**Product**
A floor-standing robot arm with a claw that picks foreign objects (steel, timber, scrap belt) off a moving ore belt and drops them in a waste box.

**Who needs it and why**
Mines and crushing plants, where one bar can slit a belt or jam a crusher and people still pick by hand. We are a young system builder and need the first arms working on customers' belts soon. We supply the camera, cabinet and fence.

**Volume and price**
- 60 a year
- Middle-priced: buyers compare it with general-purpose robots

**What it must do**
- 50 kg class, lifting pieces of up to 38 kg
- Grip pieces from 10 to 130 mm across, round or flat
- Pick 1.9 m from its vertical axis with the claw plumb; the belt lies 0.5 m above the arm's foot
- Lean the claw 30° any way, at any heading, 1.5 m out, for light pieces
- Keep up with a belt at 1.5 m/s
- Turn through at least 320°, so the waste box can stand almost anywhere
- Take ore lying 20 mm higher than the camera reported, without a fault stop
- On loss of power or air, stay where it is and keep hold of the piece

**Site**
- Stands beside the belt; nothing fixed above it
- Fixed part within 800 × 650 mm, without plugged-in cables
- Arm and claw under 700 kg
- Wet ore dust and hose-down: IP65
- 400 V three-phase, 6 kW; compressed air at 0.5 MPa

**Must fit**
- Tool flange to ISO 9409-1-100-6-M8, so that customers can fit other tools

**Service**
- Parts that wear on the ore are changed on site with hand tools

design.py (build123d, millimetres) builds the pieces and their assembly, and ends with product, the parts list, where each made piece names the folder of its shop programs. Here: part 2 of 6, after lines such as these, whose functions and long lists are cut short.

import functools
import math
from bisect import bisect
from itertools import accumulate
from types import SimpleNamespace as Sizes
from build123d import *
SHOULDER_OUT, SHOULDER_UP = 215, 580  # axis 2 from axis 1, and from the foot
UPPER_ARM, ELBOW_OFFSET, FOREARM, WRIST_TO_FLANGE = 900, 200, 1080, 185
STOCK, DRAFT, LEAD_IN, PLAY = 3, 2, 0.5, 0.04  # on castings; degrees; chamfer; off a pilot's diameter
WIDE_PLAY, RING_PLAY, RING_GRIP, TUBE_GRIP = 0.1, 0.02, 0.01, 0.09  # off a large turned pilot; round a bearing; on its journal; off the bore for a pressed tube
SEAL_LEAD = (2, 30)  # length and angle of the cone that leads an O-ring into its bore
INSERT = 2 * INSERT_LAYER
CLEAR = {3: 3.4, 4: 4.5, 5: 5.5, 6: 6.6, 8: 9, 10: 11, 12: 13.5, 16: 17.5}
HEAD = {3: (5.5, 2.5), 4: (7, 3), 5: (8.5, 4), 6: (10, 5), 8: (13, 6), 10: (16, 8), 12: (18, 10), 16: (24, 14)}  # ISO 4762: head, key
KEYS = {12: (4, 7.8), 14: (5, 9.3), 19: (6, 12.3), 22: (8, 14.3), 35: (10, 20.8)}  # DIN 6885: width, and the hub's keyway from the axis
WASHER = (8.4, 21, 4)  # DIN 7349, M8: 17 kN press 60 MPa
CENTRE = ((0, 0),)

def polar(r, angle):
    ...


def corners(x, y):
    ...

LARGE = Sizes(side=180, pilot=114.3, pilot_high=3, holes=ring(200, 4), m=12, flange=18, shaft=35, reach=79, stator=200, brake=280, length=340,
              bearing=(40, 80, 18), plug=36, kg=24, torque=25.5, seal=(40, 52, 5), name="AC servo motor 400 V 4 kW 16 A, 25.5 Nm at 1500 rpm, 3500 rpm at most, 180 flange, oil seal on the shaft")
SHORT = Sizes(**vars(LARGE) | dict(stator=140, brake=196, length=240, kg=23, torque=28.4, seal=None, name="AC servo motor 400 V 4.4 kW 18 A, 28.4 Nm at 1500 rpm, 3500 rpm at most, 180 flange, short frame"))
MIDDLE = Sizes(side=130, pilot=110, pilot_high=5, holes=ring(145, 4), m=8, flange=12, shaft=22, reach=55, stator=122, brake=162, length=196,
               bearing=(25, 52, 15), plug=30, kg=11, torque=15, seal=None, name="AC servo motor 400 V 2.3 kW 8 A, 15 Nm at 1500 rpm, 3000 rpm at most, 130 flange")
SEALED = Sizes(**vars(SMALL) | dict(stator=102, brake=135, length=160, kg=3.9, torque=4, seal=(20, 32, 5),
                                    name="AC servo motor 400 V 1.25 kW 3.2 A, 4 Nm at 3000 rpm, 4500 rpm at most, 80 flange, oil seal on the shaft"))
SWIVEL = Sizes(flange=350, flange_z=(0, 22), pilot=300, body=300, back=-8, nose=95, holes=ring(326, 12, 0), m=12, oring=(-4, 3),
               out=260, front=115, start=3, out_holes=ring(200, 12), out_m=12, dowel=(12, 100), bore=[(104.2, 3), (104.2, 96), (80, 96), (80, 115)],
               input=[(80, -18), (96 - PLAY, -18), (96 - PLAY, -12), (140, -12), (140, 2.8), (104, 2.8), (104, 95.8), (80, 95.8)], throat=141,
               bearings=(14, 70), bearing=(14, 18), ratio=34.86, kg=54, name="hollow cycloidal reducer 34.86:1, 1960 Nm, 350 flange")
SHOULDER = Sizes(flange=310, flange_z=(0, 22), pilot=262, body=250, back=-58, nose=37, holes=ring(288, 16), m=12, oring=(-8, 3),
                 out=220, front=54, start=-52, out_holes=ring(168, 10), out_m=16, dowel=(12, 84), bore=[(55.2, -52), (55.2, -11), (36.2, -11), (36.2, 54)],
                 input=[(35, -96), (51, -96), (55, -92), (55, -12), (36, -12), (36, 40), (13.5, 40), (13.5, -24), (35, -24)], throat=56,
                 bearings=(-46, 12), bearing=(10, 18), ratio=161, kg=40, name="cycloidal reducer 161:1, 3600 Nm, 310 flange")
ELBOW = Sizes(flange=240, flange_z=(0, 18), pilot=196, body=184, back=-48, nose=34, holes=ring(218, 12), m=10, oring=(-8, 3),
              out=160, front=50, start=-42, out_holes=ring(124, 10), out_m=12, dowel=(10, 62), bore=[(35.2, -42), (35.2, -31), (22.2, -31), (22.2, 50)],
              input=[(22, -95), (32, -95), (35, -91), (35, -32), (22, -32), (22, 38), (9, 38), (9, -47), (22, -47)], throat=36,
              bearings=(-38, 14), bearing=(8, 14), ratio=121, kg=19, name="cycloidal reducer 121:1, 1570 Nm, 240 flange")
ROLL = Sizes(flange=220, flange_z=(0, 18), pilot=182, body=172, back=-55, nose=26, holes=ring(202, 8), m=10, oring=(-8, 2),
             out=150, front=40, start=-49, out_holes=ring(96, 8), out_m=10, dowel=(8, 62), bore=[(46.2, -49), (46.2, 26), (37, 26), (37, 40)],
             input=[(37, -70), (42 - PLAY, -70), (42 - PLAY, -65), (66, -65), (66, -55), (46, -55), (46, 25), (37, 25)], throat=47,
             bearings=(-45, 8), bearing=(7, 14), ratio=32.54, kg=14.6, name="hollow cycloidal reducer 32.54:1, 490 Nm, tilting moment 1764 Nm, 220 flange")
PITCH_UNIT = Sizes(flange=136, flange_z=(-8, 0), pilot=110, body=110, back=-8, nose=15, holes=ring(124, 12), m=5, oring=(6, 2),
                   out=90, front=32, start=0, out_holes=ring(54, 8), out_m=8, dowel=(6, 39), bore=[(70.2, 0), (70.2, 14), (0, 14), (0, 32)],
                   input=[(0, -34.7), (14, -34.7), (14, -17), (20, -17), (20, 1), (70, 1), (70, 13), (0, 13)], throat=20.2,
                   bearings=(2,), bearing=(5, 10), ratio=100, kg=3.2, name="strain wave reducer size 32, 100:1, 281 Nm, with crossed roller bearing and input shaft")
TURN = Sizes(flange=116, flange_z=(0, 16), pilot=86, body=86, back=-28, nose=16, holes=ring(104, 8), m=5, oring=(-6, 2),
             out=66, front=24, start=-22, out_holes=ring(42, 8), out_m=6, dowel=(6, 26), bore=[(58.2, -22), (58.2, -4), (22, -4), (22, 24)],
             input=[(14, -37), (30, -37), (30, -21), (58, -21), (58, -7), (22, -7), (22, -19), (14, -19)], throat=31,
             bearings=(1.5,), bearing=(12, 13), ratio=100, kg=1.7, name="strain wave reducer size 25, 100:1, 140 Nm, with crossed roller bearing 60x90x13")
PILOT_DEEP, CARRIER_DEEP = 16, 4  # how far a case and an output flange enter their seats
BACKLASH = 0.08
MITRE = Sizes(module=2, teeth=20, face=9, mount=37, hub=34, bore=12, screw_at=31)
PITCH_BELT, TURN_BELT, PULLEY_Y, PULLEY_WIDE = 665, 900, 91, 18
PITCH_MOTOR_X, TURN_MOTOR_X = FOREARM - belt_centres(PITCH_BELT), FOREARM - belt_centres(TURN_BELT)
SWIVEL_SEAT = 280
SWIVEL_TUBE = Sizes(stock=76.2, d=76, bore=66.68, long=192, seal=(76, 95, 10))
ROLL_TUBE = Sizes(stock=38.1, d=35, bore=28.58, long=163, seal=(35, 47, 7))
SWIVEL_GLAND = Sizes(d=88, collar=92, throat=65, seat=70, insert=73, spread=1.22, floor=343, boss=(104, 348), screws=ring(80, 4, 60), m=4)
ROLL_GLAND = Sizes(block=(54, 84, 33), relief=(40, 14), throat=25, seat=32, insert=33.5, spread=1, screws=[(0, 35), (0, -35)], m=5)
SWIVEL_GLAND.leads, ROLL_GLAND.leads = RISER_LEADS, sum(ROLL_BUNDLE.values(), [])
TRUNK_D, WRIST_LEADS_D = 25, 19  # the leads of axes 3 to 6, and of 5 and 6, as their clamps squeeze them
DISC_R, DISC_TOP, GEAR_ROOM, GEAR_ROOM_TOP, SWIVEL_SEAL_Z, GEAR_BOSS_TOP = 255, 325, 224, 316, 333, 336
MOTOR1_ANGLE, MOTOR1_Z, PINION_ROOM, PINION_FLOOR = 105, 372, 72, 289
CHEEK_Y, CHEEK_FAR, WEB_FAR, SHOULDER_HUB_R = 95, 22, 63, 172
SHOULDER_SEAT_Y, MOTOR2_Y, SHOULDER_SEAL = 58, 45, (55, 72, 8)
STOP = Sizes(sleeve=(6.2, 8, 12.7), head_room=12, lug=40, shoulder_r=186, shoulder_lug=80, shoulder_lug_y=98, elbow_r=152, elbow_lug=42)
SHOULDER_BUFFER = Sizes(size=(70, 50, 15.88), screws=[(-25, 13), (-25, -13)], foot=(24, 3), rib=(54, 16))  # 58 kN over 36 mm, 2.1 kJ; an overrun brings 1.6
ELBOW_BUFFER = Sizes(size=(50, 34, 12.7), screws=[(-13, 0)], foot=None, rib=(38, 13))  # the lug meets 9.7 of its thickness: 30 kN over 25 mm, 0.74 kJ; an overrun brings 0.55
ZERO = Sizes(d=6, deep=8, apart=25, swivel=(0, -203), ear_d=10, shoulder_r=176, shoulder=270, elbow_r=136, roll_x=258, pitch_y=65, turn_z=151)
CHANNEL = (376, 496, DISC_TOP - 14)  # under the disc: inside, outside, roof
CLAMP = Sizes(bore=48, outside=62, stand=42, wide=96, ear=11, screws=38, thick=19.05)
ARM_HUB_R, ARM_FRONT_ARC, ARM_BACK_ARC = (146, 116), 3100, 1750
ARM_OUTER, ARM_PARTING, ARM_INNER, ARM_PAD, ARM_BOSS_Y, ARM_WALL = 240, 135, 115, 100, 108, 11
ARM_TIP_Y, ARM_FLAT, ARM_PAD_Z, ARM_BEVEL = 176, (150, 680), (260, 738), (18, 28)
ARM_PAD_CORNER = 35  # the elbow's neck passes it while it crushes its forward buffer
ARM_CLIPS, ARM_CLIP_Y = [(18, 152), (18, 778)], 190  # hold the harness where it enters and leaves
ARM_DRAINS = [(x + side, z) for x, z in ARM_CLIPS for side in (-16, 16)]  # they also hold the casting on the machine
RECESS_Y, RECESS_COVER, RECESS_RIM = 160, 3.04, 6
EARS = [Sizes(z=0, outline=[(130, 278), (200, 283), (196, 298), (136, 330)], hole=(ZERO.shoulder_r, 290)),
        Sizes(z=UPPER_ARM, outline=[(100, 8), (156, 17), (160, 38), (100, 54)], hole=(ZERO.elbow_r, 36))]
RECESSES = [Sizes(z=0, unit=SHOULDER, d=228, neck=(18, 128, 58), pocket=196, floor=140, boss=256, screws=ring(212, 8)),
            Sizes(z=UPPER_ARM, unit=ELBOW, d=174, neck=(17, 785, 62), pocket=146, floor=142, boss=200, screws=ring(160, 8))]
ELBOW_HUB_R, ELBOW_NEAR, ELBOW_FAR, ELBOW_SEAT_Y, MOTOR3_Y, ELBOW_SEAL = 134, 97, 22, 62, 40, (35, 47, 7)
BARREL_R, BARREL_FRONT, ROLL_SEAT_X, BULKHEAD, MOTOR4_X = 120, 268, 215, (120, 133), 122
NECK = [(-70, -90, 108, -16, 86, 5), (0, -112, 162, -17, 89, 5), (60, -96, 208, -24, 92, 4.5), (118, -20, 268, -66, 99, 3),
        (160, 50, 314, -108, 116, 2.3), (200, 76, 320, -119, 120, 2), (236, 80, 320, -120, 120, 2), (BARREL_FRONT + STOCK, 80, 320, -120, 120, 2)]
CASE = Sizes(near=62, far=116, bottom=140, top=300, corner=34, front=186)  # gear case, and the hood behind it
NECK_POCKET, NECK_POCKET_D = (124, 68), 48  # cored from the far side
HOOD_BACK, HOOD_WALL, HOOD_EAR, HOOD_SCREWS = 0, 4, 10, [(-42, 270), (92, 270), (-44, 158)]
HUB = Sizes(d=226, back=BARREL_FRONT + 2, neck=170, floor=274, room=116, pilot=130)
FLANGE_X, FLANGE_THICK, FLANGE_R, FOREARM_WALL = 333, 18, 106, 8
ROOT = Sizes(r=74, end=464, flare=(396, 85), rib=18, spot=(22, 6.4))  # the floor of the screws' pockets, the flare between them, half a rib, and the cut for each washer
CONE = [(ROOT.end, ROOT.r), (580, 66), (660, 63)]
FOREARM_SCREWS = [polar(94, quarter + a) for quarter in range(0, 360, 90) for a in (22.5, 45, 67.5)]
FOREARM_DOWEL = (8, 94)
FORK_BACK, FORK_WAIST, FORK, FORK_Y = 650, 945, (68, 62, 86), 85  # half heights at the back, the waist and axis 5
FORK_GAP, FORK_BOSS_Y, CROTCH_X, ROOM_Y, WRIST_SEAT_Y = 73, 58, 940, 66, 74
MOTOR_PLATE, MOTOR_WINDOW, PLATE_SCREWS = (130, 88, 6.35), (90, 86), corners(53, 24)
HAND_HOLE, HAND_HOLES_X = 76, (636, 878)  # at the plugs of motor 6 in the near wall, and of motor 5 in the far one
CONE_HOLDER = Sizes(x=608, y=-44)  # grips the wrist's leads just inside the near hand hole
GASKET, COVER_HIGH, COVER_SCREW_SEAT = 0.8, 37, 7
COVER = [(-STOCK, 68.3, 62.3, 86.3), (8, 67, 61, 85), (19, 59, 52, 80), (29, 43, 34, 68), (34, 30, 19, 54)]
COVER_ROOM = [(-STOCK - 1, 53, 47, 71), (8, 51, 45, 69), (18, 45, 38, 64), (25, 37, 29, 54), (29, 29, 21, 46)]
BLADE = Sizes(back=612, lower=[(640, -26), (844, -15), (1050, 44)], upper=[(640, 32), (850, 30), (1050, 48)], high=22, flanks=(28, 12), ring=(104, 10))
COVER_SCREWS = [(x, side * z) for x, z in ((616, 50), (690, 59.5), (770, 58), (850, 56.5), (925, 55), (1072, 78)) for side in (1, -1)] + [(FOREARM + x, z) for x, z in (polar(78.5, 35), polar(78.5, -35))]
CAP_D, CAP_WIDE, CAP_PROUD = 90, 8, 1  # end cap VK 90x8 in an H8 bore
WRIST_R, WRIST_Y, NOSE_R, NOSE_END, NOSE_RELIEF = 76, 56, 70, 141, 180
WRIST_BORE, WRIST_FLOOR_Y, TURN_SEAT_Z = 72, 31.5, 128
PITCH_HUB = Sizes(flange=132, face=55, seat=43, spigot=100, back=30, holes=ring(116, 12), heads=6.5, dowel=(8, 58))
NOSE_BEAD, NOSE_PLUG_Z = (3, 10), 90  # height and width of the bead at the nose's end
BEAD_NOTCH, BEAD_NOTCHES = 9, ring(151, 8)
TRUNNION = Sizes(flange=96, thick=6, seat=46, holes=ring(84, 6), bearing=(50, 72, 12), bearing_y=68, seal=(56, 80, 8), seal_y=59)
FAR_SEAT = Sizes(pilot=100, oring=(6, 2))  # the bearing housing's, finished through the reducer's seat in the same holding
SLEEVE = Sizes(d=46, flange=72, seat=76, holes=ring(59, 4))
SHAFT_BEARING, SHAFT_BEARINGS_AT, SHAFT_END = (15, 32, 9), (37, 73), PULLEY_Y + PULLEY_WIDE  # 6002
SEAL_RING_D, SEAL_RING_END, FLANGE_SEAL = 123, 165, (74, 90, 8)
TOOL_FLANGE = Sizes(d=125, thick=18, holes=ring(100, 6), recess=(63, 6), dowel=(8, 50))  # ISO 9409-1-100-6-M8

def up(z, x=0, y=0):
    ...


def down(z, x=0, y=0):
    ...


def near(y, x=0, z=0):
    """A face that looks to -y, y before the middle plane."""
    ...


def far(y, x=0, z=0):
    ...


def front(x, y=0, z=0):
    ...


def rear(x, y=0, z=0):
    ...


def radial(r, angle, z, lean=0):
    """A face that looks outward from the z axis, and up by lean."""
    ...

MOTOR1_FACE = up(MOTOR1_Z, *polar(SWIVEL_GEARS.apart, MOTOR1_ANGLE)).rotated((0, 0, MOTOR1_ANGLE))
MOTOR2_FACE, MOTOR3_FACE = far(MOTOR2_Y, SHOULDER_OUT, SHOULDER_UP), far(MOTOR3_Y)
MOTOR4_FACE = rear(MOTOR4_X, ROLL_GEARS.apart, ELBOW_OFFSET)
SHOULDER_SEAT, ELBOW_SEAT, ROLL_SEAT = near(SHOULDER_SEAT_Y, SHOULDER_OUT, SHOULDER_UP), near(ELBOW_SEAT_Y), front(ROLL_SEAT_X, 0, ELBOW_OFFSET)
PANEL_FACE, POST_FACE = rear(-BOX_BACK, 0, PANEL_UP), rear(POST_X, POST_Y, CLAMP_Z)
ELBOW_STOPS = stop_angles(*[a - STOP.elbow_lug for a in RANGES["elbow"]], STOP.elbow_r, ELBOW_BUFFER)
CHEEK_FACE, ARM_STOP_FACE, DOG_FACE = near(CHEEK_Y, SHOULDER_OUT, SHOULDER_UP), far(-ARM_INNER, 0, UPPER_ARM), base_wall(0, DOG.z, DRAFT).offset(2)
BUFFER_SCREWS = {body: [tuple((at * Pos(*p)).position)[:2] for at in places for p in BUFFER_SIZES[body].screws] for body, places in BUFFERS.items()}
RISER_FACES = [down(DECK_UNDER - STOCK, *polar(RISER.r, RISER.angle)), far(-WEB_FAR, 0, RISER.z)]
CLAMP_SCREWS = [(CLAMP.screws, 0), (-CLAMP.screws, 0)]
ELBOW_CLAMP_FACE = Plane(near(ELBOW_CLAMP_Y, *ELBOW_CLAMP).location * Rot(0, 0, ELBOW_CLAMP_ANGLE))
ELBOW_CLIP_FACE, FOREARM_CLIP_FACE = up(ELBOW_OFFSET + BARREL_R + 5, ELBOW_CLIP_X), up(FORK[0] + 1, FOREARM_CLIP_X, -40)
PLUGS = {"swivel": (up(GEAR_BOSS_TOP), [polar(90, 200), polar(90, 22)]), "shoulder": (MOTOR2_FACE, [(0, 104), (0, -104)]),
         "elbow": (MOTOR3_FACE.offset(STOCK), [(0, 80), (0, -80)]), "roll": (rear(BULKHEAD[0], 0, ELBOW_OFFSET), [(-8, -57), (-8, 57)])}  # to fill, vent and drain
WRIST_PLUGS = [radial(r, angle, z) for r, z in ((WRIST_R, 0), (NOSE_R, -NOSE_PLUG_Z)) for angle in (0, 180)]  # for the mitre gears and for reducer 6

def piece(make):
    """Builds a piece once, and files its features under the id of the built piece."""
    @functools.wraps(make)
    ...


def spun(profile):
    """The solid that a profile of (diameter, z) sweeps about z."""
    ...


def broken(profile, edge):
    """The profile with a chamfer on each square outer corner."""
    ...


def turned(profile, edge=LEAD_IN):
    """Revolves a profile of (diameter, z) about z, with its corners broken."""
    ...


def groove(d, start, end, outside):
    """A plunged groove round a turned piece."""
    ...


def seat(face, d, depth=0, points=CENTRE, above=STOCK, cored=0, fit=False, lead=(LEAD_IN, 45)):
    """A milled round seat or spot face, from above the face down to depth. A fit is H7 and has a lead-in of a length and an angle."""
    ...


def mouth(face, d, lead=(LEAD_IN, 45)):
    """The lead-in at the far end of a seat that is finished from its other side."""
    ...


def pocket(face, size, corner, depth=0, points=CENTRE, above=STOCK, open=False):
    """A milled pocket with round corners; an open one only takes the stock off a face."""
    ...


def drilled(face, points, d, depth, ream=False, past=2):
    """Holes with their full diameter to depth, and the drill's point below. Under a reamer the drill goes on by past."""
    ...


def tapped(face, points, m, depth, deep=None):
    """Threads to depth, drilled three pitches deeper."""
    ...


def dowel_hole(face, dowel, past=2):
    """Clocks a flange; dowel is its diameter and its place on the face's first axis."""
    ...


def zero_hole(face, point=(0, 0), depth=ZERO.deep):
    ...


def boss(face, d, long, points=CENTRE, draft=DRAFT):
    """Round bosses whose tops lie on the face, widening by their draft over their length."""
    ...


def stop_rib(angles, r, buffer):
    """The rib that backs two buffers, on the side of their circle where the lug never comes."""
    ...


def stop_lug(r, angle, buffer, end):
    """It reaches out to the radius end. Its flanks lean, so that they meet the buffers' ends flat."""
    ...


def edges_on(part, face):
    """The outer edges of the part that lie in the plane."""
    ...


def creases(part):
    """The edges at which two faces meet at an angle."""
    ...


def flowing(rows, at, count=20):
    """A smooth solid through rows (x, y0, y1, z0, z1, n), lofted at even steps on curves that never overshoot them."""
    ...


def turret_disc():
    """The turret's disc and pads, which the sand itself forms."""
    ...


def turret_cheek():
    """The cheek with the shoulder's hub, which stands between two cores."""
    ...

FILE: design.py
def motor_seat(face, motor, seal, cored=0):
    """A motor's pilot, the lip seal under it and the hole through to the gear room."""
    seat(face, motor.pilot, motor.pilot_high + 4, above=0, fit=True, cored=cored)
    seat(face.offset(-motor.pilot_high - 4), seal[1], seal[2], above=0, fit=True)
    seat(face.offset(-motor.pilot_high - 4 - seal[2]), seal[1] - 8, 12, above=0)
    tapped(face, motor.holes, motor.m, 2 * motor.m)


def reducer_seat(face, unit, above):
    """The counterbore for a reducer's flange, its pilot and its ring of threads."""
    seat(face.offset(STOCK), unit.flange + 5, above=above - STOCK, cored=unit.flange - 1)
    seat(face, unit.flange + 5, cored=unit.body)
    seat(face, unit.pilot, PILOT_DEEP + 1, above=0, cored=unit.body, fit=True, lead=SEAL_LEAD)
    tapped(face, unit.holes, unit.m, 26)


@functools.cache
def turret_blank():
    return turret_disc() + (turret_cheek() - spun([(0, 0), (CHANNEL[1] + 4, 0), (CHANNEL[1] + 4, CHANNEL[2]), (CHANNEL[1] - 16, DISC_TOP - 5), (0, DISC_TOP - 5)]))


@piece
def make_turret():
    under = down(SWIVEL_SEAT)
    with BuildPart() as turret:
        add(turret_blank())
        seat(under, 2 * DISC_R + 14, cored=SWIVEL.pilot - 10)
        seat(under, SWIVEL.pilot, -SWIVEL.back + 1, above=0, cored=GEAR_ROOM, fit=True, lead=SEAL_LEAD)
        seat(down(GEAR_ROOM_TOP), SWIVEL_TUBE.seal[1], SWIVEL_SEAL_Z - GEAR_ROOM_TOP, above=0, fit=True)
        tapped(under, SWIVEL.holes, SWIVEL.m, 24)
        pocket(MOTOR1_FACE, (LARGE.side + 4, LARGE.side + 4), 10, open=True)
        seat(MOTOR1_FACE, LARGE.pilot, LARGE.pilot_high + 2, above=0, cored=LARGE.pilot - 10, fit=True)
        seat(MOTOR1_FACE.offset(-44), PINION_ROOM, MOTOR1_Z - 44 - PINION_FLOOR, above=0)
        seat(down(SWIVEL_SEAL_Z), SWIVEL_GLAND.collar + 0.5, GEAR_BOSS_TOP - SWIVEL_SEAL_Z, above=0)
        seat(down(GEAR_BOSS_TOP), SWIVEL_GLAND.d - TUBE_GRIP, SWIVEL_GLAND.boss[1] - GEAR_BOSS_TOP + 1, above=0, fit=True)
        tapped(MOTOR1_FACE, LARGE.holes, LARGE.m, 22)
        reducer_seat(SHOULDER_SEAT, SHOULDER, CHEEK_Y - SHOULDER_SEAT_Y)
        seat(MOTOR2_FACE, 250)
        motor_seat(MOTOR2_FACE, SHORT, SHOULDER_SEAL)
        tapped(CHEEK_FACE, BUFFER_SCREWS["turret"], 6, 10)
        tapped(near(CHEEK_Y), [(-100, 392), (-100, 426)], 8, 14)  # for a user's bracket
        drilled(CHEEK_FACE.offset(SHOULDER_BUFFER.rib[1]), [polar(ZERO.shoulder_r, ZERO.shoulder)], ZERO.ear_d, 12, ream=True, past=0)
        zero_hole(up(DISC_TOP), ZERO.swivel, DISC_TOP - CHANNEL[2] + 1)
        tapped(up(SHOULDER_UP + SHOULDER_HUB_R, SHOULDER_OUT), CENTRE, 16, 28, 32)  # for an eye bolt
        tapped(RISER_FACES[1], CENTRE, 6, 12)
        tapped(POST_FACE, CLAMP_SCREWS, 6, 14, 16)
        tapped(*PLUGS["swivel"], 10, 14, 24)
        tapped(*PLUGS["shoulder"], 10, 14, 44)
    return turret.part


@piece
def make_swivel_gland():
    """Pressed into the turret from below, it roofs the swivel tube's mouth and turns with the leads"""
    gland, room, top = SWIVEL_GLAND, SWIVEL_TUBE.d + 2, SWIVEL_GLAND.floor + INSERT
    with BuildPart() as sleeve:
        turned([(room, SWIVEL_SEAL_Z), (gland.collar, SWIVEL_SEAL_Z), (gland.collar, GEAR_BOSS_TOP), (gland.d, GEAR_BOSS_TOP), (gland.d, top), (gland.seat + 2, top), (gland.seat, top - 2),
                (gland.seat, gland.floor), (gland.throat, gland.floor), (gland.throat, gland.floor - 3), (room, gland.floor - 3)])
        tapped(up(top), gland.screws, gland.m, 10, 11)
    return sleeve.part


# ================================================================ upper arm
def arm_outline(inset=0):
    """Two hubs, joined by a bowed front and a hollow back that both run into them without a corner."""
    hubs = [Vector(0, 0), Vector(0, UPPER_ARM)]
    sides = []
    for radius, way in ((ARM_FRONT_ARC, -1), (ARM_BACK_ARC, 1)):
        a, b = (radius + way * r for r in ARM_HUB_R)
        along = (a * a - b * b + UPPER_ARM ** 2) / (2 * UPPER_ARM)
        centre, reach = Vector(-math.sqrt(a * a - along * along), along), radius + way * inset
        sides.append([centre + (p - centre).normalized() * reach for p in (hubs[0], (hubs[0] + hubs[1]) / 2, hubs[1])])
    with BuildSketch() as outline:
        with BuildLine():
            ThreePointArc(*sides[0])
            ThreePointArc(sides[0][2], (0, UPPER_ARM + ARM_HUB_R[1] - inset), sides[1][2])
            ThreePointArc(*sides[1][::-1])
            ThreePointArc(sides[1][0], (0, inset - ARM_HUB_R[0]), sides[0][0])
        make_face()
    return outline.sketch


def arm_side(inset=0):
    """The arm from the front: its outer face falls away to both tips."""
    flat, low, high = inset - ARM_OUTER, -ARM_HUB_R[0] - 10, UPPER_ARM + ARM_HUB_R[1] + 10
    with BuildSketch(Plane.YZ) as side:
        with BuildLine():
            Line((flat, ARM_FLAT[0]), (flat, ARM_FLAT[1]))
            TangentArc((flat, ARM_FLAT[1]), (inset - ARM_TIP_Y, high), tangent=(0, 1))
            TangentArc((flat, ARM_FLAT[0]), (inset - ARM_TIP_Y, low), tangent=(0, -1))
            Polyline((inset - ARM_TIP_Y, high), (0, high), (0, low), (inset - ARM_TIP_Y, low))
        make_face()
    return side.sketch


@functools.cache
def arm_blank():
    with BuildPart() as blank:
        extrude(near(ARM_PARTING) * arm_outline(), ARM_OUTER - ARM_PARTING + 5, taper=DRAFT)
        extrude(arm_side(), 300, both=True, mode=Mode.INTERSECT)
        rim = [e for e in blank.edges() if e.bounding_box().max.Y < -ARM_TIP_Y + 1 and e.bounding_box().size.Z > 1]
        chamfer(rim, *ARM_BEVEL)
        fillet([e for e in creases(blank.part) if e.bounding_box().max.Y < -ARM_PARTING - 1], 9)
        for hub in RECESSES:
            extrude(near(ARM_OUTER + 40) * keyhole(hub, 5), RECESS_Y + STOCK - ARM_OUTER - 40, taper=DRAFT, mode=Mode.SUBTRACT)
        fillet([e for e in creases(blank.part) if e.bounding_box().max.Y < -RECESS_Y - STOCK - 1], RECESS_RIM)
        extrude(near(ARM_PARTING) * arm_outline(), ARM_INNER - ARM_PARTING, taper=DRAFT)
        fillet(edges_on(blank, far(-ARM_INNER)), 3)
        with BuildSketch(near(ARM_INNER + 8)) as pad:  # the waist is deeper, and steps out of the arm's inner edges
            add(arm_outline(4))
            with Locations((0, sum(ARM_PAD_Z) / 2)):
                Rectangle(600, ARM_PAD_Z[1] - ARM_PAD_Z[0], mode=Mode.INTERSECT)
            fillet(pad.vertices(), ARM_PAD_CORNER)
        extrude(amount=ARM_PAD - ARM_INNER - 8, taper=DRAFT)
        fillet(edges_on(blank, far(-ARM_PAD)), 6)
        for hub in RECESSES:
            boss(far(STOCK - ARM_BOSS_Y, 0, hub.z), hub.boss, 12, draft=20)
        for ear in EARS:
            with BuildSketch(near(ARM_PARTING, 0, ear.z)) as outline:
                Polygon(*[polar(*p) for p in ear.outline], align=None)
                fillet(outline.vertices().sort_by_distance((0, 0))[2:], 16)
            for amount in (3, ARM_INNER + 2 - ARM_PARTING):
                extrude(outline.sketch, amount, taper=DRAFT)
        lug = stop_lug(STOP.shoulder_r, -STOP.shoulder_lug, SHOULDER_BUFFER, ARM_PAD_Z[0] + 24)  # it runs on into the waist's pad
        extrude(far(-ARM_INNER) * lug, ARM_INNER - STOP.shoulder_lug_y + STOCK, dir=(0, 1, 0), taper=DRAFT)
        extrude(ARM_STOP_FACE * stop_rib(ELBOW_STOPS, STOP.elbow_r, ELBOW_BUFFER), ELBOW_BUFFER.rib[1], dir=(0, 1, 0), taper=DRAFT)
    return blank.part


def keyhole(hub, grow):
    """The hub's round recess and the harness's neck, blended into one outline."""
    a, b, blend = Vector(0, hub.z), Vector(*hub.neck[:2]), 25 - grow
    ra, rb, apart = hub.d / 2 + grow, hub.neck[2] + grow, (b - a).length
    way = (b - a) / apart
    along = ((ra + blend) ** 2 - (rb + blend) ** 2 + apart ** 2) / (2 * apart)
    centres = [a + way * along + Vector(-way.Y, way.X) * side * math.sqrt((ra + blend) ** 2 - along ** 2) for side in (1, -1)]
    on_a, on_b = ([p + (c - p).normalized() * r for c in centres] for p, r in ((a, ra), (b, rb)))
    with BuildSketch() as outline:
        with BuildLine():
            ThreePointArc(on_a[0], a - way * ra, on_a[1])
            ThreePointArc(on_b[0], b + way * rb, on_b[1])
            for c, p, q in zip(centres, on_a, on_b):
                ThreePointArc(p, c + ((p + q) / 2 - c).normalized() * blend, q)
        make_face()
    return outline.sketch


@functools.cache
def arm_core():
    """The harness's way: from one keyhole through the hollow waist to the other."""
    with BuildPart() as core:
        with BuildSketch(near(ARM_INNER + ARM_WALL)) as room:
            add(arm_outline(ARM_WALL + 2))
            for hub, r in zip(RECESSES, ARM_HUB_R):
                with Locations((0, hub.z)):
                    Circle(r - 10, mode=Mode.SUBTRACT)
            fillet(room.vertices(), 14)
        extrude(amount=ARM_OUTER - ARM_INNER - 2 * ARM_WALL)
        extrude(arm_side(ARM_WALL), 300, both=True, mode=Mode.INTERSECT)
        with BuildPart(mode=Mode.INTERSECT):
            for y, inset in ((ARM_INNER, ARM_WALL), (ARM_TIP_Y + 8, ARM_WALL + 3), (ARM_OUTER - ARM_WALL + 1, ARM_WALL + 30)):
                with BuildSketch(near(y)):
                    add(arm_outline(inset))
            loft(ruled=True)
        for hub in RECESSES:
            extrude(near(ARM_OUTER + 40) * keyhole(hub, 4), RECESS_Y + STOCK - ARM_OUTER - 40, taper=DRAFT)
            boss(far(-hub.floor - STOCK, 0, hub.z), hub.pocket - 8, 24)
    return core.part


@piece
def make_upper_arm():
    with BuildPart() as arm:
        add(arm_blank())
        add(arm_core(), mode=Mode.SUBTRACT)
        for hub in RECESSES:
            inner, unit = far(-ARM_BOSS_Y, 0, hub.z), hub.unit
            seat(inner, hub.boss + 10)
            seat(inner, unit.out, CARRIER_DEEP, above=0, fit=True)
            seat(near(RECESS_Y, 0, hub.z), hub.d, cored=hub.pocket - 8)
            seat(near(hub.floor + STOCK, 0, hub.z), hub.pocket, above=RECESS_Y - hub.floor - STOCK, cored=hub.pocket - 8)
            seat(near(hub.floor, 0, hub.z), hub.pocket)
            drilled(inner.offset(-CARRIER_DEEP), unit.out_holes, CLEAR[unit.out_m], hub.floor - ARM_BOSS_Y)
            dowel_hole(inner.offset(-CARRIER_DEEP), unit.dowel, past=0)
            tapped(near(RECESS_Y, 0, hub.z), hub.screws, 5, 10)
        pocket(far(-STOP.shoulder_lug_y, *polar(STOP.shoulder_r + 40, STOP.shoulder_lug)), (140, 156), 10, open=True)
        for ear in EARS:
            drilled(far(-ARM_INNER - 2, 0, ear.z), [polar(ear.hole[0], -ear.hole[1])], ZERO.ear_d, ARM_PARTING - ARM_INNER + 3, ream=True)
        tapped(up(UPPER_ARM + ARM_HUB_R[1], 0, -ARM_PARTING), CENTRE, 12, 22, 26)  # for an eye bolt
        tapped(ARM_STOP_FACE, BUFFER_SCREWS["upper arm"], 6, ARM_WALL + 2)
        tapped(far(-ARM_INNER), [(x, -z) for x, z in ARM_CLIPS], 6, ARM_WALL + 2, ARM_WALL + 3)
        drilled(far(-ARM_INNER), [(x, -z) for x, z in ARM_DRAINS], 6, ARM_WALL + 1)
    return arm.part


@piece
def make_recess_cover(hub):
    """Shuts the pocket with the hub's screws against dust."""
    with BuildPart() as cover:
        with BuildSketch():
            Circle(hub.d / 2 - 1)
            with Locations(*hub.screws):
                Circle(CLEAR[5] / 2, mode=Mode.SUBTRACT)
        extrude(amount=RECESS_COVER)
    return cover.part


# ================================================================ elbow
def case_outline(inset=0):
    """The gear case from behind, in (y, z)."""
    with BuildSketch() as outline:
        with Locations(((CASE.far - CASE.near) / 2, (CASE.top + CASE.bottom - 30) / 2)):
            RectangleRounded(CASE.far + CASE.near - 2 * inset, CASE.top - CASE.bottom + 30 - 2 * inset, CASE.corner - inset)
    return outline.sketch


@functools.cache
def elbow_blank():
    with BuildPart() as blank:
        add(flowing(NECK, Plane.XZ))
        with BuildPart():
            boss(near(ELBOW_NEAR), 2 * ELBOW_HUB_R - 6, ELBOW_NEAR)
            boss(far(ELBOW_FAR), 2 * ELBOW_HUB_R - 6 + 2 * (ELBOW_NEAR - ELBOW_FAR) * math.tan(math.radians(DRAFT)), ELBOW_FAR)
        with BuildPart() as case:
            extrude(front(BULKHEAD[0] - 2) * case_outline(), CASE.front - BULKHEAD[0] + 2)
            fillet(edges_on(case, front(CASE.front)), 28)
            with BuildSketch(near(0, CASE.front - 50, (CASE.top + CASE.bottom - 30) / 2)):
                Rectangle(102, CASE.top - CASE.bottom + 30.6)
            extrude(amount=CASE.far + 1, both=True, taper=1, mode=Mode.INTERSECT)
        boss(MOTOR3_FACE.offset(STOCK), 186, 24, draft=15)
        extrude(near(ARM_INNER - 36) * stop_lug(STOP.elbow_r, STOP.elbow_lug, ELBOW_BUFFER, STOP.elbow_r + ELBOW_BUFFER.size[1] / 2), 33, dir=(0, -1, 0), taper=1.2)
        with BuildSketch(ELBOW_CLAMP_FACE.offset(-70)):
            SlotOverall(CLAMP.wide + 12, 32)
        extrude(amount=70 + STOCK, taper=DRAFT)
        boss(ELBOW_CLIP_FACE, 22, 9, draft=30)
    return blank.part


@functools.cache
def elbow_cores():
    """Cores for the hub, the barrel, the room of motor 4 behind the bulkhead, and the neck's pocket."""
    with BuildPart() as hub:
        high, back = ELBOW_NEAR - ELBOW_SEAT_Y + 40, ELBOW.back - 6
        add(spun([(0, high), (ELBOW.flange, high), (ELBOW.flange, STOCK), (ELBOW.body + 6, STOCK), (ELBOW.body + 6, back), (110, back), (96, back - 22), (0, back - 22)]).moved(ELBOW_SEAT.location))
    with BuildPart() as barrel:
        high, back = BARREL_FRONT - ROLL_SEAT_X + 70, BULKHEAD[1] - ROLL_SEAT_X
        add(spun([(0, high), (ROLL.flange - 1, high), (ROLL.flange - 1, STOCK), (ROLL.body + 4, STOCK), (ROLL.body + 4, ROLL.back - 3), (144, ROLL.back - 10), (144, back + 5), (134, back), (0, back)]).moved(ROLL_SEAT.location))
        add(spun(broken([(0, 0), (168, 0), (168, 46), (0, 46)], 4)).moved(front(BULKHEAD[1], 17, ELBOW_OFFSET).location))  # room for the pinion
    with BuildPart() as hollow:
        with Locations((BULKHEAD[0], -CASE.near - 2, ELBOW_HUB_R + 3)):
            Box(200, 230, 200, align=(Align.MAX, Align.MIN, Align.MIN))
        with Locations((BULKHEAD[0], ELBOW_FAR + 24, CASE.bottom - 40)):
            Box(10, 120, 40, align=(Align.MAX, Align.MIN, Align.MIN))
    with BuildPart() as neck:
        add(spun([(0, -46), (NECK_POCKET_D - 10, -46), (NECK_POCKET_D, -38), (NECK_POCKET_D, 130), (0, 130)]).moved(far(0, *NECK_POCKET).location))
    return hub.part, barrel.part, hollow.part, neck.part


@piece
def make_elbow_housing():
    bulkhead = rear(MOTOR4_X, 0, ELBOW_OFFSET)
    with BuildPart() as elbow:
        add(elbow_blank())
        add(list(elbow_cores()), mode=Mode.SUBTRACT)
        reducer_seat(ELBOW_SEAT, ELBOW, ELBOW_NEAR - ELBOW_SEAT_Y)
        pocket(ELBOW_CLAMP_FACE, (CLAMP.wide + 20, 40), 10, open=True)
        tapped(ELBOW_CLAMP_FACE, CLAMP_SCREWS, 6, 14)
        drilled(near(ARM_INNER - 3), [polar(ZERO.elbow_r, STOP.elbow_lug)], ZERO.ear_d, 12, ream=True, past=0)
        zero_hole(far(BARREL_R, ZERO.roll_x, ELBOW_OFFSET), depth=10)
        tapped(up(ELBOW_OFFSET + BARREL_R, 190), CENTRE, 12, 21, 24)  # for an eye bolt
        pocket(MOTOR3_FACE, (MIDDLE.side + 8, MIDDLE.side + 8), 10)
        motor_seat(MOTOR3_FACE, MIDDLE, ELBOW_SEAL)
        tapped(*PLUGS["elbow"], 10, 14, 57)
        seat(front(BARREL_FRONT, 0, ELBOW_OFFSET), 2 * BARREL_R + 10, cored=ROLL.flange - 1)
        reducer_seat(ROLL_SEAT, ROLL, BARREL_FRONT - ROLL_SEAT_X)
        pocket(bulkhead, (142, 90), 10, points=[(41, 0)], above=MOTOR4_X - BULKHEAD[0])
        seat(bulkhead, *ROLL_TUBE.seal[1:], above=0, fit=True)
        seat(bulkhead.offset(-ROLL_TUBE.seal[2]), 38, 5, above=0)
        seat(MOTOR4_FACE, SEALED.pilot, SEALED.pilot_high + 2, above=0, fit=True)
        seat(MOTOR4_FACE.offset(-SEALED.pilot_high - 2), 50, 8, above=0)
        tapped(MOTOR4_FACE, SEALED.holes, SEALED.m, 13.5)
        tapped(bulkhead, ROLL_GLAND.screws, ROLL_GLAND.m, 13)
        tapped(rear(BULKHEAD[0]), [(y, -z) for y, z in HOOD_SCREWS], 5, 8)
        tapped(*PLUGS["roll"], 10, 17)
        tapped(ELBOW_CLIP_FACE, CENTRE, 6, 15)
    return elbow.part


@piece
def make_roll_gland():
    """Screwed to the bulkhead over the roll tube's end, where it lies open once the hood is off"""
    gland, high = ROLL_GLAND, ROLL_GLAND.block[2]
    with BuildPart() as box:
        block(gland.block)
        seat(up(0), gland.seat, INSERT, above=0, fit=True, lead=SEAL_LEAD)
        seat(up(-INSERT), gland.throat, high - INSERT - gland.relief[1] + 1, above=0)
        seat(down(-high), *gland.relief, above=0)
        drilled(up(0), gland.screws, CLEAR[gland.m], high + 1)
    return box.part


@piece
def make_motor_hood():
    """Guards motor 4 and the harness's branches; it is open below and behind."""
    long = BULKHEAD[0] - HOOD_BACK
    with BuildPart() as hood:
        extrude(front(BULKHEAD[0]) * case_outline(), -long)
        fillet(edges_on(hood, front(HOOD_BACK)), HOOD_WALL - 1)
        extrude(front(BULKHEAD[0]) * case_outline(HOOD_WALL), -long, mode=Mode.SUBTRACT)
        with BuildSketch(front(BULKHEAD[0])):
            with Locations(*[(y + math.copysign(10, y), z) for y, z in HOOD_SCREWS]):
                SlotCenterToCenter(20, 16)
            add(case_outline(1), mode=Mode.INTERSECT)
            with Locations(*HOOD_SCREWS):
                Circle(CLEAR[5] / 2, mode=Mode.SUBTRACT)
        extrude(amount=-HOOD_EAR)
        split(bisect_by=up(CASE.bottom + 6))
        with BuildSketch(near(CASE.near, 70, 240)):  # the harness's way in, open to the front so that the hood goes on over it
            SlotOverall(66, 52)
            with Locations((30, 0)):
                Rectangle(60, TRUNK_D + 7)
        extrude(amount=-HOOD_WALL - 1, mode=Mode.SUBTRACT)
    return hood.part


@piece
def make_forearm_hub():
    """Joins the output of reducer 4 to the forearm's flange. z is the forearm's x."""
    carrier = ROLL_SEAT_X + ROLL.front
    with BuildPart() as hub:
        turned([(ROLL_TUBE.d - TUBE_GRIP, carrier), (ROLL.out, carrier), (ROLL.out, carrier - CARRIER_DEEP), (HUB.neck, carrier - CARRIER_DEEP), (HUB.neck, HUB.back), (HUB.d, HUB.back),
                (HUB.d, FLANGE_X), (HUB.pilot - WIDE_PLAY, FLANGE_X), (HUB.pilot - WIDE_PLAY, FLANGE_X + CARRIER_DEEP), (HUB.room, FLANGE_X + CARRIER_DEEP), (HUB.room, HUB.floor), (ROLL_TUBE.d - TUBE_GRIP, HUB.floor)], 1)
        tapped(up(FLANGE_X), FOREARM_SCREWS, 8, 20)
        drilled(down(carrier), ROLL.out_holes, CLEAR[ROLL.out_m], HUB.floor - carrier + 1)
        dowel_hole(down(carrier), ROLL.dowel)
        dowel_hole(up(FLANGE_X), FOREARM_DOWEL)
        zero_hole(radial(HUB.d / 2, 0, ZERO.roll_x + ZERO.apart))
    return hub.part


# ================================================================ forearm
def fork_outline(back, waist, wrist):
    """The fork and its covers from the side: a round back, a slight taper to the waist, and a blend into the round about axis 5."""
    blend = 150
    slope = Vector(FORK_WAIST - FORK_BACK, waist - back).normalized()
    normal = Vector(-slope.Y, slope.X)
    start, axis = Vector(FORK_BACK, 0) + normal * back, Vector(FOREARM, 0)
    across = (start - axis).dot(normal) + blend
    centre = axis + normal * across - slope * math.sqrt((wrist + blend) ** 2 - across ** 2)
    leave, meet = centre - normal * blend, axis + (centre - axis).normalized() * wrist
    with BuildSketch() as outline:
        with BuildLine():
            for side in (1, -1):
                a, b, c = (Vector(p.X, side * p.Y) for p in (start, leave, meet))
                Line(a, b)
                TangentArc(b, c, tangent=b - a)
            ThreePointArc(start, (FORK_BACK - back, 0), (start.X, -start.Y))
            ThreePointArc(meet, (FOREARM + wrist, 0), (meet.X, -meet.Y))
        make_face()
    return outline.sketch


@functools.cache
def forearm_blank():
    with BuildPart() as blank:
        face = FLANGE_X + FLANGE_THICK + 1
        with BuildSketch() as cone:
            with BuildLine():
                Polyline((face + 8, FLANGE_R), (FLANGE_X - 9, FLANGE_R), (FLANGE_X - 9, 0), (CONE[-1][0], 0), *CONE[::-1])
                ThreePointArc(CONE[0], ROOT.flare, (face + 8, FLANGE_R))
            make_face()
            fillet(cone.vertices().filter_by_position(Axis.X, face + 8, face + 8), 5)
            fillet(cone.vertices().filter_by_position(Axis.X, CONE[1][0], CONE[1][0]), 600)
        revolve(axis=Axis.X)
        with BuildPart(mode=Mode.SUBTRACT) as pockets:  # one for each three screws, between four ribs
            with BuildSketch(front(face)) as outline:
                lean = FLANGE_R * math.tan(math.radians(DRAFT))
                for u, v in corners(1, 1):
                    Polygon(*[(u * y, v * z) for y, z in ((ROOT.rib + lean, ROOT.rib), (130, ROOT.rib), (130, 130), (ROOT.rib, 130))][::u * v], align=None)
                Circle(ROOT.r + 0.5, mode=Mode.SUBTRACT)
                fillet(outline.vertices(), 6)
            extrude(amount=ROOT.end - face + 10)
            with BuildSketch(Plane.XZ):  # draft on their backs
                Polygon((face + lean / 2 + 1, 0), (face, 140), (face, -140), align=None)
            extrude(amount=140, both=True, mode=Mode.SUBTRACT)
            fillet([e for e in pockets.edges() if e.bounding_box().max.X < face + lean], 3)
        fillet([e for e in creases(blank.part) if FLANGE_X < e.center().X < ROOT.flare[0] + 30], 2.5)
        extrude(Plane.XZ * fork_outline(*FORK), FORK_Y + 8, both=True)
        with BuildSketch():  # draft on the faces that are machined
            Polygon((FLANGE_X - 5, -130), (520, -130), (560, -FORK_Y - 4.5), (1300, -FORK_Y - 4.5), (1300, FORK_Y + 4.5), (560, FORK_Y + 4.5), (520, 130), (FLANGE_X - 5, 130), align=None)
        extrude(amount=130, both=True, taper=1.5, mode=Mode.INTERSECT)
        boss(FOREARM_CLIP_FACE, 22, 6, draft=30)
    return blank.part

@functools.cache
def forearm_cores():
    """One core for the cone, the motors' room, its windows and the belts' troughs; one for the fork's gap."""
    with BuildPart() as room:
        with BuildSketch():
            start = FLANGE_X + FLANGE_THICK
            Polygon((FLANGE_X - 90, 0), (FLANGE_X - 90, 60), (start, 60), (start + 40, ROOT.r - FOREARM_WALL), *[(x, r - FOREARM_WALL) for x, r in CONE], (CONE[-1][0], 0), align=None)
        revolve(axis=Axis.X)
        for inset, inner, outer, end in ((FOREARM_WALL, -ROOM_Y, ROOM_Y, CROTCH_X - FOREARM_WALL), (15, WRIST_SEAT_Y + 2, FORK_Y + 50, CROTCH_X - 20), (15, -FORK_Y - 50, -WRIST_SEAT_Y - 2, CROTCH_X - 20)):
            with BuildSketch(near(inner)) as outline:
                add(fork_outline(*[size - inset for size in FORK]))
                split(bisect_by=Plane.YZ.offset(end), keep=Keep.BOTTOM)
                fillet(outline.vertices().group_by(Axis.X)[-1], 14)
            extrude(amount=outer - inner)
        with BuildSketch(Plane.XZ):
            with Locations((PITCH_MOTOR_X, 0), (TURN_MOTOR_X, 0)):
                RectangleRounded(*MOTOR_WINDOW, 6)
        extrude(amount=FORK_Y, both=True)
        for side, x in zip((near, far), HAND_HOLES_X):
            with BuildSketch(side(0, x)):
                Circle(HAND_HOLE / 2)
            extrude(amount=FORK_Y)
    with BuildPart() as gap:
        with BuildSketch():
            with Locations((CROTCH_X, 0)):
                RectangleRounded(320, 2 * FORK_GAP, 30, align=(Align.MIN, Align.CENTER))
        extrude(amount=120, both=True)
        for side, unit in ((near, PITCH_UNIT), (far, FAR_SEAT)):
            extrude(side(FORK_BOSS_Y, FOREARM) * Face(Wire.make_circle(FORK[2] + 0.5)), 30, mode=Mode.SUBTRACT)
            extrude(side(WRIST_SEAT_Y + 2, FOREARM) * Face(Wire.make_circle(PITCH_UNIT.flange / 2 - 2)), FORK_Y + 38 - WRIST_SEAT_Y)
            extrude(side(0, FOREARM) * Face(Wire.make_circle(unit.pilot / 2 - STOCK)), FORK_Y + 40)
    return room.part, gap.part


@piece
def make_forearm():
    cored, cheek, (long, corner) = FAR_SEAT.pilot - 2 * STOCK, WRIST_SEAT_Y - FORK_BOSS_Y + 1, ROOT.spot
    with BuildPart() as forearm:
        add(forearm_blank())
        add(list(forearm_cores()), mode=Mode.SUBTRACT)
        for side, way, motor in ((near, 1, PITCH_MOTOR_X), (far, -1, TURN_MOTOR_X)):
            pocket(side(FORK_Y, (FORK_BACK - FORK[0] + FOREARM + FORK[2]) / 2), (FOREARM + FORK[2] - FORK_BACK + FORK[0] + 20, 2 * FORK[2] + 10), 10, above=5, open=True)
            seat(side(WRIST_SEAT_Y, FOREARM), PITCH_UNIT.flange + 2, above=FORK_Y - WRIST_SEAT_Y, cored=cored)
            pocket(side(WRIST_SEAT_Y, motor), (MOTOR_PLATE[0] + 10, MOTOR_PLATE[1] + 4), 10, above=2.5)
            tapped(side(WRIST_SEAT_Y, FOREARM), PITCH_UNIT.holes, PITCH_UNIT.m, WRIST_SEAT_Y - FORK_BOSS_Y + 2)
            tapped(side(WRIST_SEAT_Y, motor), PLATE_SCREWS, 5, 10)
            tapped(side(FORK_Y), COVER_SCREWS, 5, 11)
            for y, z in [p for p in FOREARM_SCREWS if min(p) > 0]:  # the washers' seats are cut with the side of the mill
                pocket(side(y - WASHER[1] / 2 - 0.5, FLANGE_X + FLANGE_THICK + long / 2), (long, WASHER[1] + 2 * corner), corner, points=[(0, z), (0, -z)], above=FLANGE_R - y + WASHER[1] / 2)
        seat(near(WRIST_SEAT_Y, FOREARM), PITCH_UNIT.pilot, cheek, above=0, cored=cored, fit=True, lead=SEAL_LEAD)
        seat(near(-FORK_BOSS_Y, FOREARM), FAR_SEAT.pilot, cheek, above=0, cored=cored)
        mouth(far(WRIST_SEAT_Y, FOREARM), FAR_SEAT.pilot, SEAL_LEAD)
        seat(rear(FLANGE_X), 2 * FLANGE_R + 10, above=5, cored=120)
        seat(rear(FLANGE_X), HUB.pilot, CARRIER_DEEP + 1, above=0, cored=120, fit=True)
        drilled(rear(FLANGE_X), FOREARM_SCREWS, CLEAR[8], FLANGE_THICK + 0.5)
        drilled(rear(FLANGE_X), [(FOREARM_DOWEL[1], 0)], FOREARM_DOWEL[0], FOREARM_DOWEL[0] + 1, ream=True, past=0)
        tapped(FOREARM_CLIP_FACE, CENTRE, 6, 15)
        tapped(far(WRIST_SEAT_Y + 2, CONE_HOLDER.x), CENTRE, 6, WRIST_SEAT_Y - ROOM_Y + 4)
        zero_hole(up(FORK[2], FOREARM, -ZERO.pitch_y))
    return forearm.part


def blade_outline(below=0, above=0):
    lower, upper = ([(x, y + grow) for x, y in edge] for grow, edge in ((-below, BLADE.lower), (above, BLADE.upper)))
    with BuildSketch() as outline:
        with BuildLine():
            ThreePointArc(*lower)
            Line(lower[2], upper[2])
            ThreePointArc(*upper[::-1])
            ThreePointArc(upper[0], (BLADE.back - above, 0), lower[0])
        make_face()
    return outline.sketch


@functools.cache
def cover_blank():
    """The belt cover as cast: z = 0 is its sealing face."""
    with BuildPart() as blank:
        loft([Pos(0, 0, z) * fork_outline(*sizes) for z, *sizes in COVER])
        loft([Pos(0, 0, COVER_HIGH - BLADE.high) * blade_outline(*BLADE.flanks), Pos(0, 0, COVER_HIGH) * blade_outline()], ruled=True)
        boss(up(COVER_HIGH, FOREARM), *BLADE.ring, draft=50)
        loft([Pos(0, 0, z) * fork_outline(*sizes) for z, *sizes in COVER_ROOM], mode=Mode.SUBTRACT)
    return blank.part


@piece
def make_belt_cover():
    with BuildPart() as cover:
        add(cover_blank())
        pocket(down(0, (FORK_BACK - FORK[0] + FOREARM + FORK[2]) / 2), (FOREARM + FORK[2] - FORK_BACK + FORK[0] + 20, 2 * FORK[2] + 10), 10, open=True)
        seat(up(COVER_HIGH, FOREARM), CAP_D, 11, above=0, fit=True)
        for size, points in (((12, 26), [(x, y + math.copysign(7.5, y)) for x, y in COVER_SCREWS[:-2]]), ((26, 12), [(x + 7.5, y) for x, y in COVER_SCREWS[-2:]])):
            pocket(up(COVER_SCREW_SEAT), size, 5.5, points=points, above=24)  # notches for the screws' heads
        drilled(up(COVER_SCREW_SEAT), COVER_SCREWS, CLEAR[5], COVER_SCREW_SEAT + 1)
    return cover.part


@piece
def make_cover_gasket():
    with BuildPart() as gasket:
        with BuildSketch():
            add(fork_outline(*[size - 0.5 for size in FORK]))
            add(fork_outline(*[size - 15 for size in FORK]), mode=Mode.SUBTRACT)
            with Locations(*COVER_SCREWS):
                Circle(CLEAR[5] / 2, mode=Mode.SUBTRACT)
        extrude(amount=1)  # the screws squeeze it to GASKET
    return gasket.part


@piece
def make_cover_cap():
    """A rubber-covered end cap, as squeezed by its bore; behind it lies the wrist pulley's screw."""
    with BuildPart() as cap:
        rim = CAP_PROUD - CAP_WIDE
        turned([(0, CAP_PROUD - 2), (CAP_D - 4, CAP_PROUD - 2), (CAP_D - 4, rim), (CAP_D, rim), (CAP_D, CAP_PROUD), (0, CAP_PROUD)])
    return cap.part


# ================================================================ wrist
@functools.cache
def wrist_blank():
    with BuildPart() as blank:
        with BuildSketch(Plane.XZ):
            Circle(WRIST_R)
        extrude(amount=WRIST_Y + 6, both=True)
        with BuildSketch(Plane.YZ):  # draft on the faces that are machined
            Rectangle(2 * WRIST_Y + 10, 3 * WRIST_R)
        extrude(amount=WRIST_R + 1, both=True, taper=1.5, mode=Mode.INTERSECT)
        with BuildSketch(Plane.XZ) as nose:
            bead, start = NOSE_R + NOSE_BEAD[0], NOSE_BEAD[1] - NOSE_END
            Polygon((0, -20), (WRIST_Y - 6, -20), (NOSE_R, -62), (NOSE_R, start + NOSE_BEAD[0]), (bead, start), (bead, -NOSE_END - 8), (0, -NOSE_END - 8), align=None)
        revolve(axis=Axis.Z)
        with BuildSketch(Plane.YZ):
            Rectangle(3 * NOSE_R, 2 * NOSE_END + 9)
        extrude(amount=WRIST_R + 1, both=True, taper=1.5, mode=Mode.INTERSECT)
    return blank.part


@functools.cache
def wrist_core():
    with BuildPart() as core:
        add(spun([(0, -WRIST_FLOOR_Y + STOCK), (WRIST_BORE - 6, -WRIST_FLOOR_Y + STOCK), (WRIST_BORE - 6, 120), (0, 120)]).moved(far(0).location))
        add(spun([(0, 0), (SLEEVE.d - 6, 0), (SLEEVE.d - 6, SLEEVE.seat + STOCK), (TURN.pilot - 6, SLEEVE.seat + STOCK), (TURN.pilot - 6, 210), (0, 210)]).moved(down(0).location))
    return core.part


@piece
def make_wrist_body():
    hub = near(PITCH_HUB.seat)
    with BuildPart() as body:
        add(wrist_blank())
        add(wrist_core(), mode=Mode.SUBTRACT)
        for side in (near, far):
            seat(side(WRIST_Y), NOSE_RELIEF, above=NOSE_R - WRIST_Y + 5)
        seat(hub, PITCH_HUB.flange + 2, above=WRIST_Y - PITCH_HUB.seat)
        seat(hub, PITCH_HUB.spigot, PITCH_HUB.seat - PITCH_HUB.back + 0.5, above=0, fit=True)
        seat(near(PITCH_HUB.back - 0.5), WRIST_BORE, PITCH_HUB.back + TRUNNION.seat + 0.5, above=0, fit=True)  # the trunnion's seat, in line with the hub's
        tapped(hub, PITCH_HUB.holes, 6, 16.5, 18)
        dowel_hole(hub, PITCH_HUB.dowel)
        seat(far(TRUNNION.seat), TRUNNION.flange + 2, above=WRIST_Y - TRUNNION.seat, cored=WRIST_BORE - 6)
        mouth(far(TRUNNION.seat), WRIST_BORE)
        tapped(far(TRUNNION.seat), TRUNNION.holes, 5, 15.5)
        seat(down(-NOSE_END), 2 * NOSE_R + 16, above=5, cored=TURN.pilot - 6)
        seat(down(-NOSE_END), BEAD_NOTCH, sum(NOSE_BEAD), BEAD_NOTCHES, above=0)
        seat(down(-TURN_SEAT_Z), TURN.flange + 2, above=NOSE_END - TURN_SEAT_Z, cored=TURN.pilot - 6)
        seat(down(-TURN_SEAT_Z), TURN.pilot, TURN_SEAT_Z - SLEEVE.seat, above=0, fit=True, lead=SEAL_LEAD)
        seat(down(-SLEEVE.seat), SLEEVE.d, SLEEVE.seat - 26, above=0, cored=SLEEVE.d - 6, fit=True)
        for face, deep in zip(WRIST_PLUGS, (42, 42, 29, 29)):
            tapped(face, CENTRE, 10, 14, deep)
        zero_hole(front(WRIST_R, ZERO.apart - ZERO.pitch_y))
        tapped(down(-TURN_SEAT_Z), TURN.holes, TURN.m, 16)
        tapped(down(-SLEEVE.seat), SLEEVE.holes, 5, 11)
    return body.part


@piece
def make_pitch_hub():
    """Takes the screws of reducer 5 on steel, and carries their torque out to a wide circle in the wrist body. z runs from the wrist centre to the near cheek."""
    hub, output = PITCH_HUB, WRIST_SEAT_Y - PITCH_UNIT.front
    with BuildPart() as disc:
        turned([(0, hub.back), (hub.spigot - PLAY, hub.back), (hub.spigot - PLAY, hub.seat), (hub.flange, hub.seat), (hub.flange, hub.face), (PITCH_UNIT.out, hub.face), (PITCH_UNIT.out, output), (0, output)])
        seat(up(hub.face), HEAD[6][0] + 1, hub.heads, hub.holes, above=0)
        drilled(up(hub.face - hub.heads), hub.holes, CLEAR[6], hub.face - hub.heads - hub.seat + 1)
        drilled(up(hub.face), [(hub.dowel[1], 0)], hub.dowel[0], hub.face - hub.seat + 1, ream=True)
        drilled(up(output), PITCH_UNIT.out_holes, CLEAR[PITCH_UNIT.out_m], output - hub.back + 1)
        dowel_hole(up(output), PITCH_UNIT.dowel)
    return disc.part


@piece
def make_trunnion():
    """The wrist body's far journal, which also carries the cross shaft's two bearings. z is the wrist's y."""
    outside, wide = SHAFT_BEARING[1] + RING_PLAY, SHAFT_BEARING[2]
    inner, outer = SHAFT_BEARINGS_AT
    journal, land, face = TRUNNION.bearing[0] + RING_GRIP, TRUNNION.seal[0], TRUNNION.seat + TRUNNION.thick
    with BuildPart() as trunnion:
        turned([(outside, inner), (WRIST_BORE - PLAY, inner), (WRIST_BORE - PLAY, TRUNNION.seat), (TRUNNION.flange, TRUNNION.seat), (TRUNNION.flange, face),
                (land, face), (land, TRUNNION.bearing_y - 1.5), (land - 1.5, TRUNNION.bearing_y), (journal, TRUNNION.bearing_y), (journal, outer + wide),
                (outside, outer + wide), (outside, outer), (outside - 4, outer), (outside - 4, inner + wide), (outside, inner + wide)])
        drilled(up(face), TRUNNION.holes, CLEAR[5], TRUNNION.thick + 1)
    return trunnion.part


@piece
def make_bearing_housing():
    """Holds the trunnion's bearing in the far cheek, behind a lip seal and inside an O-ring. The outer ring floats."""
    outside, wide, pilot = TRUNNION.bearing[1] + RING_PLAY, TRUNNION.bearing[2], FAR_SEAT.pilot - WIDE_PLAY
    start, top, stop = TRUNNION.seal_y, WRIST_SEAT_Y + 8, TRUNNION.bearing_y + wide + 1
    (_, seal, deep), (under, cord) = TRUNNION.seal, FAR_SEAT.oring
    with BuildPart() as housing:
        turned([(seal, start), (pilot, start), (pilot, WRIST_SEAT_Y), (PITCH_UNIT.flange, WRIST_SEAT_Y), (PITCH_UNIT.flange, top),
                (92, top), (92, stop + 4), (outside - 5, stop + 4), (outside - 5, stop), (outside, stop), (outside, start + deep), (seal, start + deep)])
        groove(oring_bore(FAR_SEAT), WRIST_SEAT_Y - under - 0.7 * cord, WRIST_SEAT_Y - under + 0.7 * cord, pilot)
        drilled(up(top), PITCH_UNIT.holes, CLEAR[PITCH_UNIT.m], 9)
    return housing.part


@piece
def make_bearing_sleeve():
    """Carries the input shaft of axis 6. z runs from the wrist centre to the flange."""
    outside, wide = SHAFT_BEARING[1] + RING_PLAY, SHAFT_BEARING[2]
    inner, outer = SHAFT_BEARINGS_AT
    with BuildPart() as sleeve:
        turned([(outside, inner), (SLEEVE.d - PLAY, inner), (SLEEVE.d - PLAY, SLEEVE.seat), (SLEEVE.flange, SLEEVE.seat), (SLEEVE.flange, outer + wide),
                (outside, outer + wide), (outside, outer), (outside - 4, outer), (outside - 4, inner + wide), (outside, inner + wide)])
        drilled(up(outer + wide), SLEEVE.holes, CLEAR[5], 7)
    return sleeve.part


SHAFT_KEYS = [(MITRE.bore, 25), (14, PULLEY_Y + PULLEY_WIDE / 2)]  # seat, middle of its key
KEY_LONG = 14


def key_floor(shaft):
    wide, to = KEYS[shaft]
    return to - 0.3 - wide


@piece
def make_wrist_shaft():
    """A mitre gear at one end, a pulley or the wave generator at the other. z runs from the wrist centre."""
    journal, collar = SHAFT_BEARING[0] + RING_GRIP, SHAFT_BEARINGS_AT[1] + SHAFT_BEARING[2]
    gear, pulley = (d - PLAY / 2 for d, _ in SHAFT_KEYS)
    with BuildPart() as shaft:
        turned([(0, 15), (gear, 15), (gear, MITRE.mount), (journal, MITRE.mount), (journal, collar), (19, collar), (19, PULLEY_Y), (pulley, PULLEY_Y), (pulley, SHAFT_END - 0.3), (0, SHAFT_END - 0.3)])
        for d, z in SHAFT_KEYS:
            pocket(Plane((d / 2, 0, z), (0, 0, 1), (1, 0, 0)), (KEY_LONG, KEYS[d][0]), KEYS[d][0] / 2 - 0.01, d / 2 - key_floor(d), above=0)
        tapped(up(SHAFT_END - 0.3), CENTRE, 4, 12)
    return shaft.part


@piece
def make_seal_ring():
    """Clamps reducer 6 and holds the lip seal on the tool flange. z runs from the wrist centre to the flange."""
    on = TURN_SEAT_Z + TURN.flange_z[1]
    _, outside, wide = FLANGE_SEAL
    with BuildPart() as ring_:
        turned([(outside - 10, on), (TURN.flange + PLAY, on), (TURN.flange + PLAY, NOSE_END + 1), (SEAL_RING_D, NOSE_END + 1), (SEAL_RING_D, SEAL_RING_END),
                (outside, SEAL_RING_END), (outside, SEAL_RING_END - wide), (outside - 10, SEAL_RING_END - wide)])
        seat(up(SEAL_RING_END), 10, 6, TURN.holes, above=0)
        drilled(up(SEAL_RING_END - 6), TURN.holes, CLEAR[TURN.m], SEAL_RING_END - on - 5)
        zero_hole(radial(SEAL_RING_D / 2, 180, ZERO.turn_z))
    return ring_.part


@piece
def make_tool_flange():
    """ISO 9409-1-100-6-M8. z runs from the wrist centre to its face."""
    on, face, (recess, deep) = TURN_SEAT_Z + TURN.front, WRIST_TO_FLANGE, TOOL_FLANGE.recess
    with BuildPart() as flange:
        turned([(0, on), (TURN.out, on), (TURN.out, on - 3), (FLANGE_SEAL[0], on - 3), (FLANGE_SEAL[0], face - TOOL_FLANGE.thick), (TOOL_FLANGE.d, face - TOOL_FLANGE.thick),
                (TOOL_FLANGE.d, face), (recess, face), (recess, face - deep), (0, face - deep)])
        seat(up(face - deep), 11, 7, TURN.out_holes, above=0)
        drilled(up(face - deep - 7), TURN.out_holes, CLEAR[TURN.out_m], face - deep - 6 - on)
        tapped(up(face), TOOL_FLANGE.holes, 8, 15, TOOL_FLANGE.thick + 1)
        drilled(up(face), [(TOOL_FLANGE.dowel[1], 0)], TOOL_FLANGE.dowel[0], 9, ream=True)
        dowel_hole(down(on), TURN.dowel, past=0)
        zero_hole(radial(TOOL_FLANGE.d / 2, 180, ZERO.turn_z + ZERO.apart))
    return flange.part


# ================================================================ gears, tubes and plates
def spur_outline(module, teeth):
    """Involute teeth of 20 degrees, the first on +x."""
    pitch = module * teeth / 2
    base, root, tip_r = pitch * math.cos(math.radians(20)), pitch - 1.25 * module, pitch + module

    def half(r):
        involute = lambda radius: math.tan(math.acos(base / radius)) - math.acos(base / radius)
        return math.degrees((math.pi * module / 2 - BACKLASH) / (2 * pitch) + involute(pitch) - involute(max(r, base)))

    edges, start = [], max(root, base)
    for k in range(teeth):
        at = lambda r, side, step=0: polar(r, (k + step) * 360 / teeth + side * half(r))
        for side in (-1, 1):
            edges.append(Edge.make_three_point_arc(at(start, side), at((start + tip_r) / 2, side), at(tip_r, side)))
            if root < base:
                edges.append(Edge.make_line(at(root, side), at(base, side)))
        edges += [Edge.make_line(at(tip_r, -1), at(tip_r, 1)), Edge.make_line(at(root, 1), at(root, -1, 1))]
    return Face(Wire(edges))
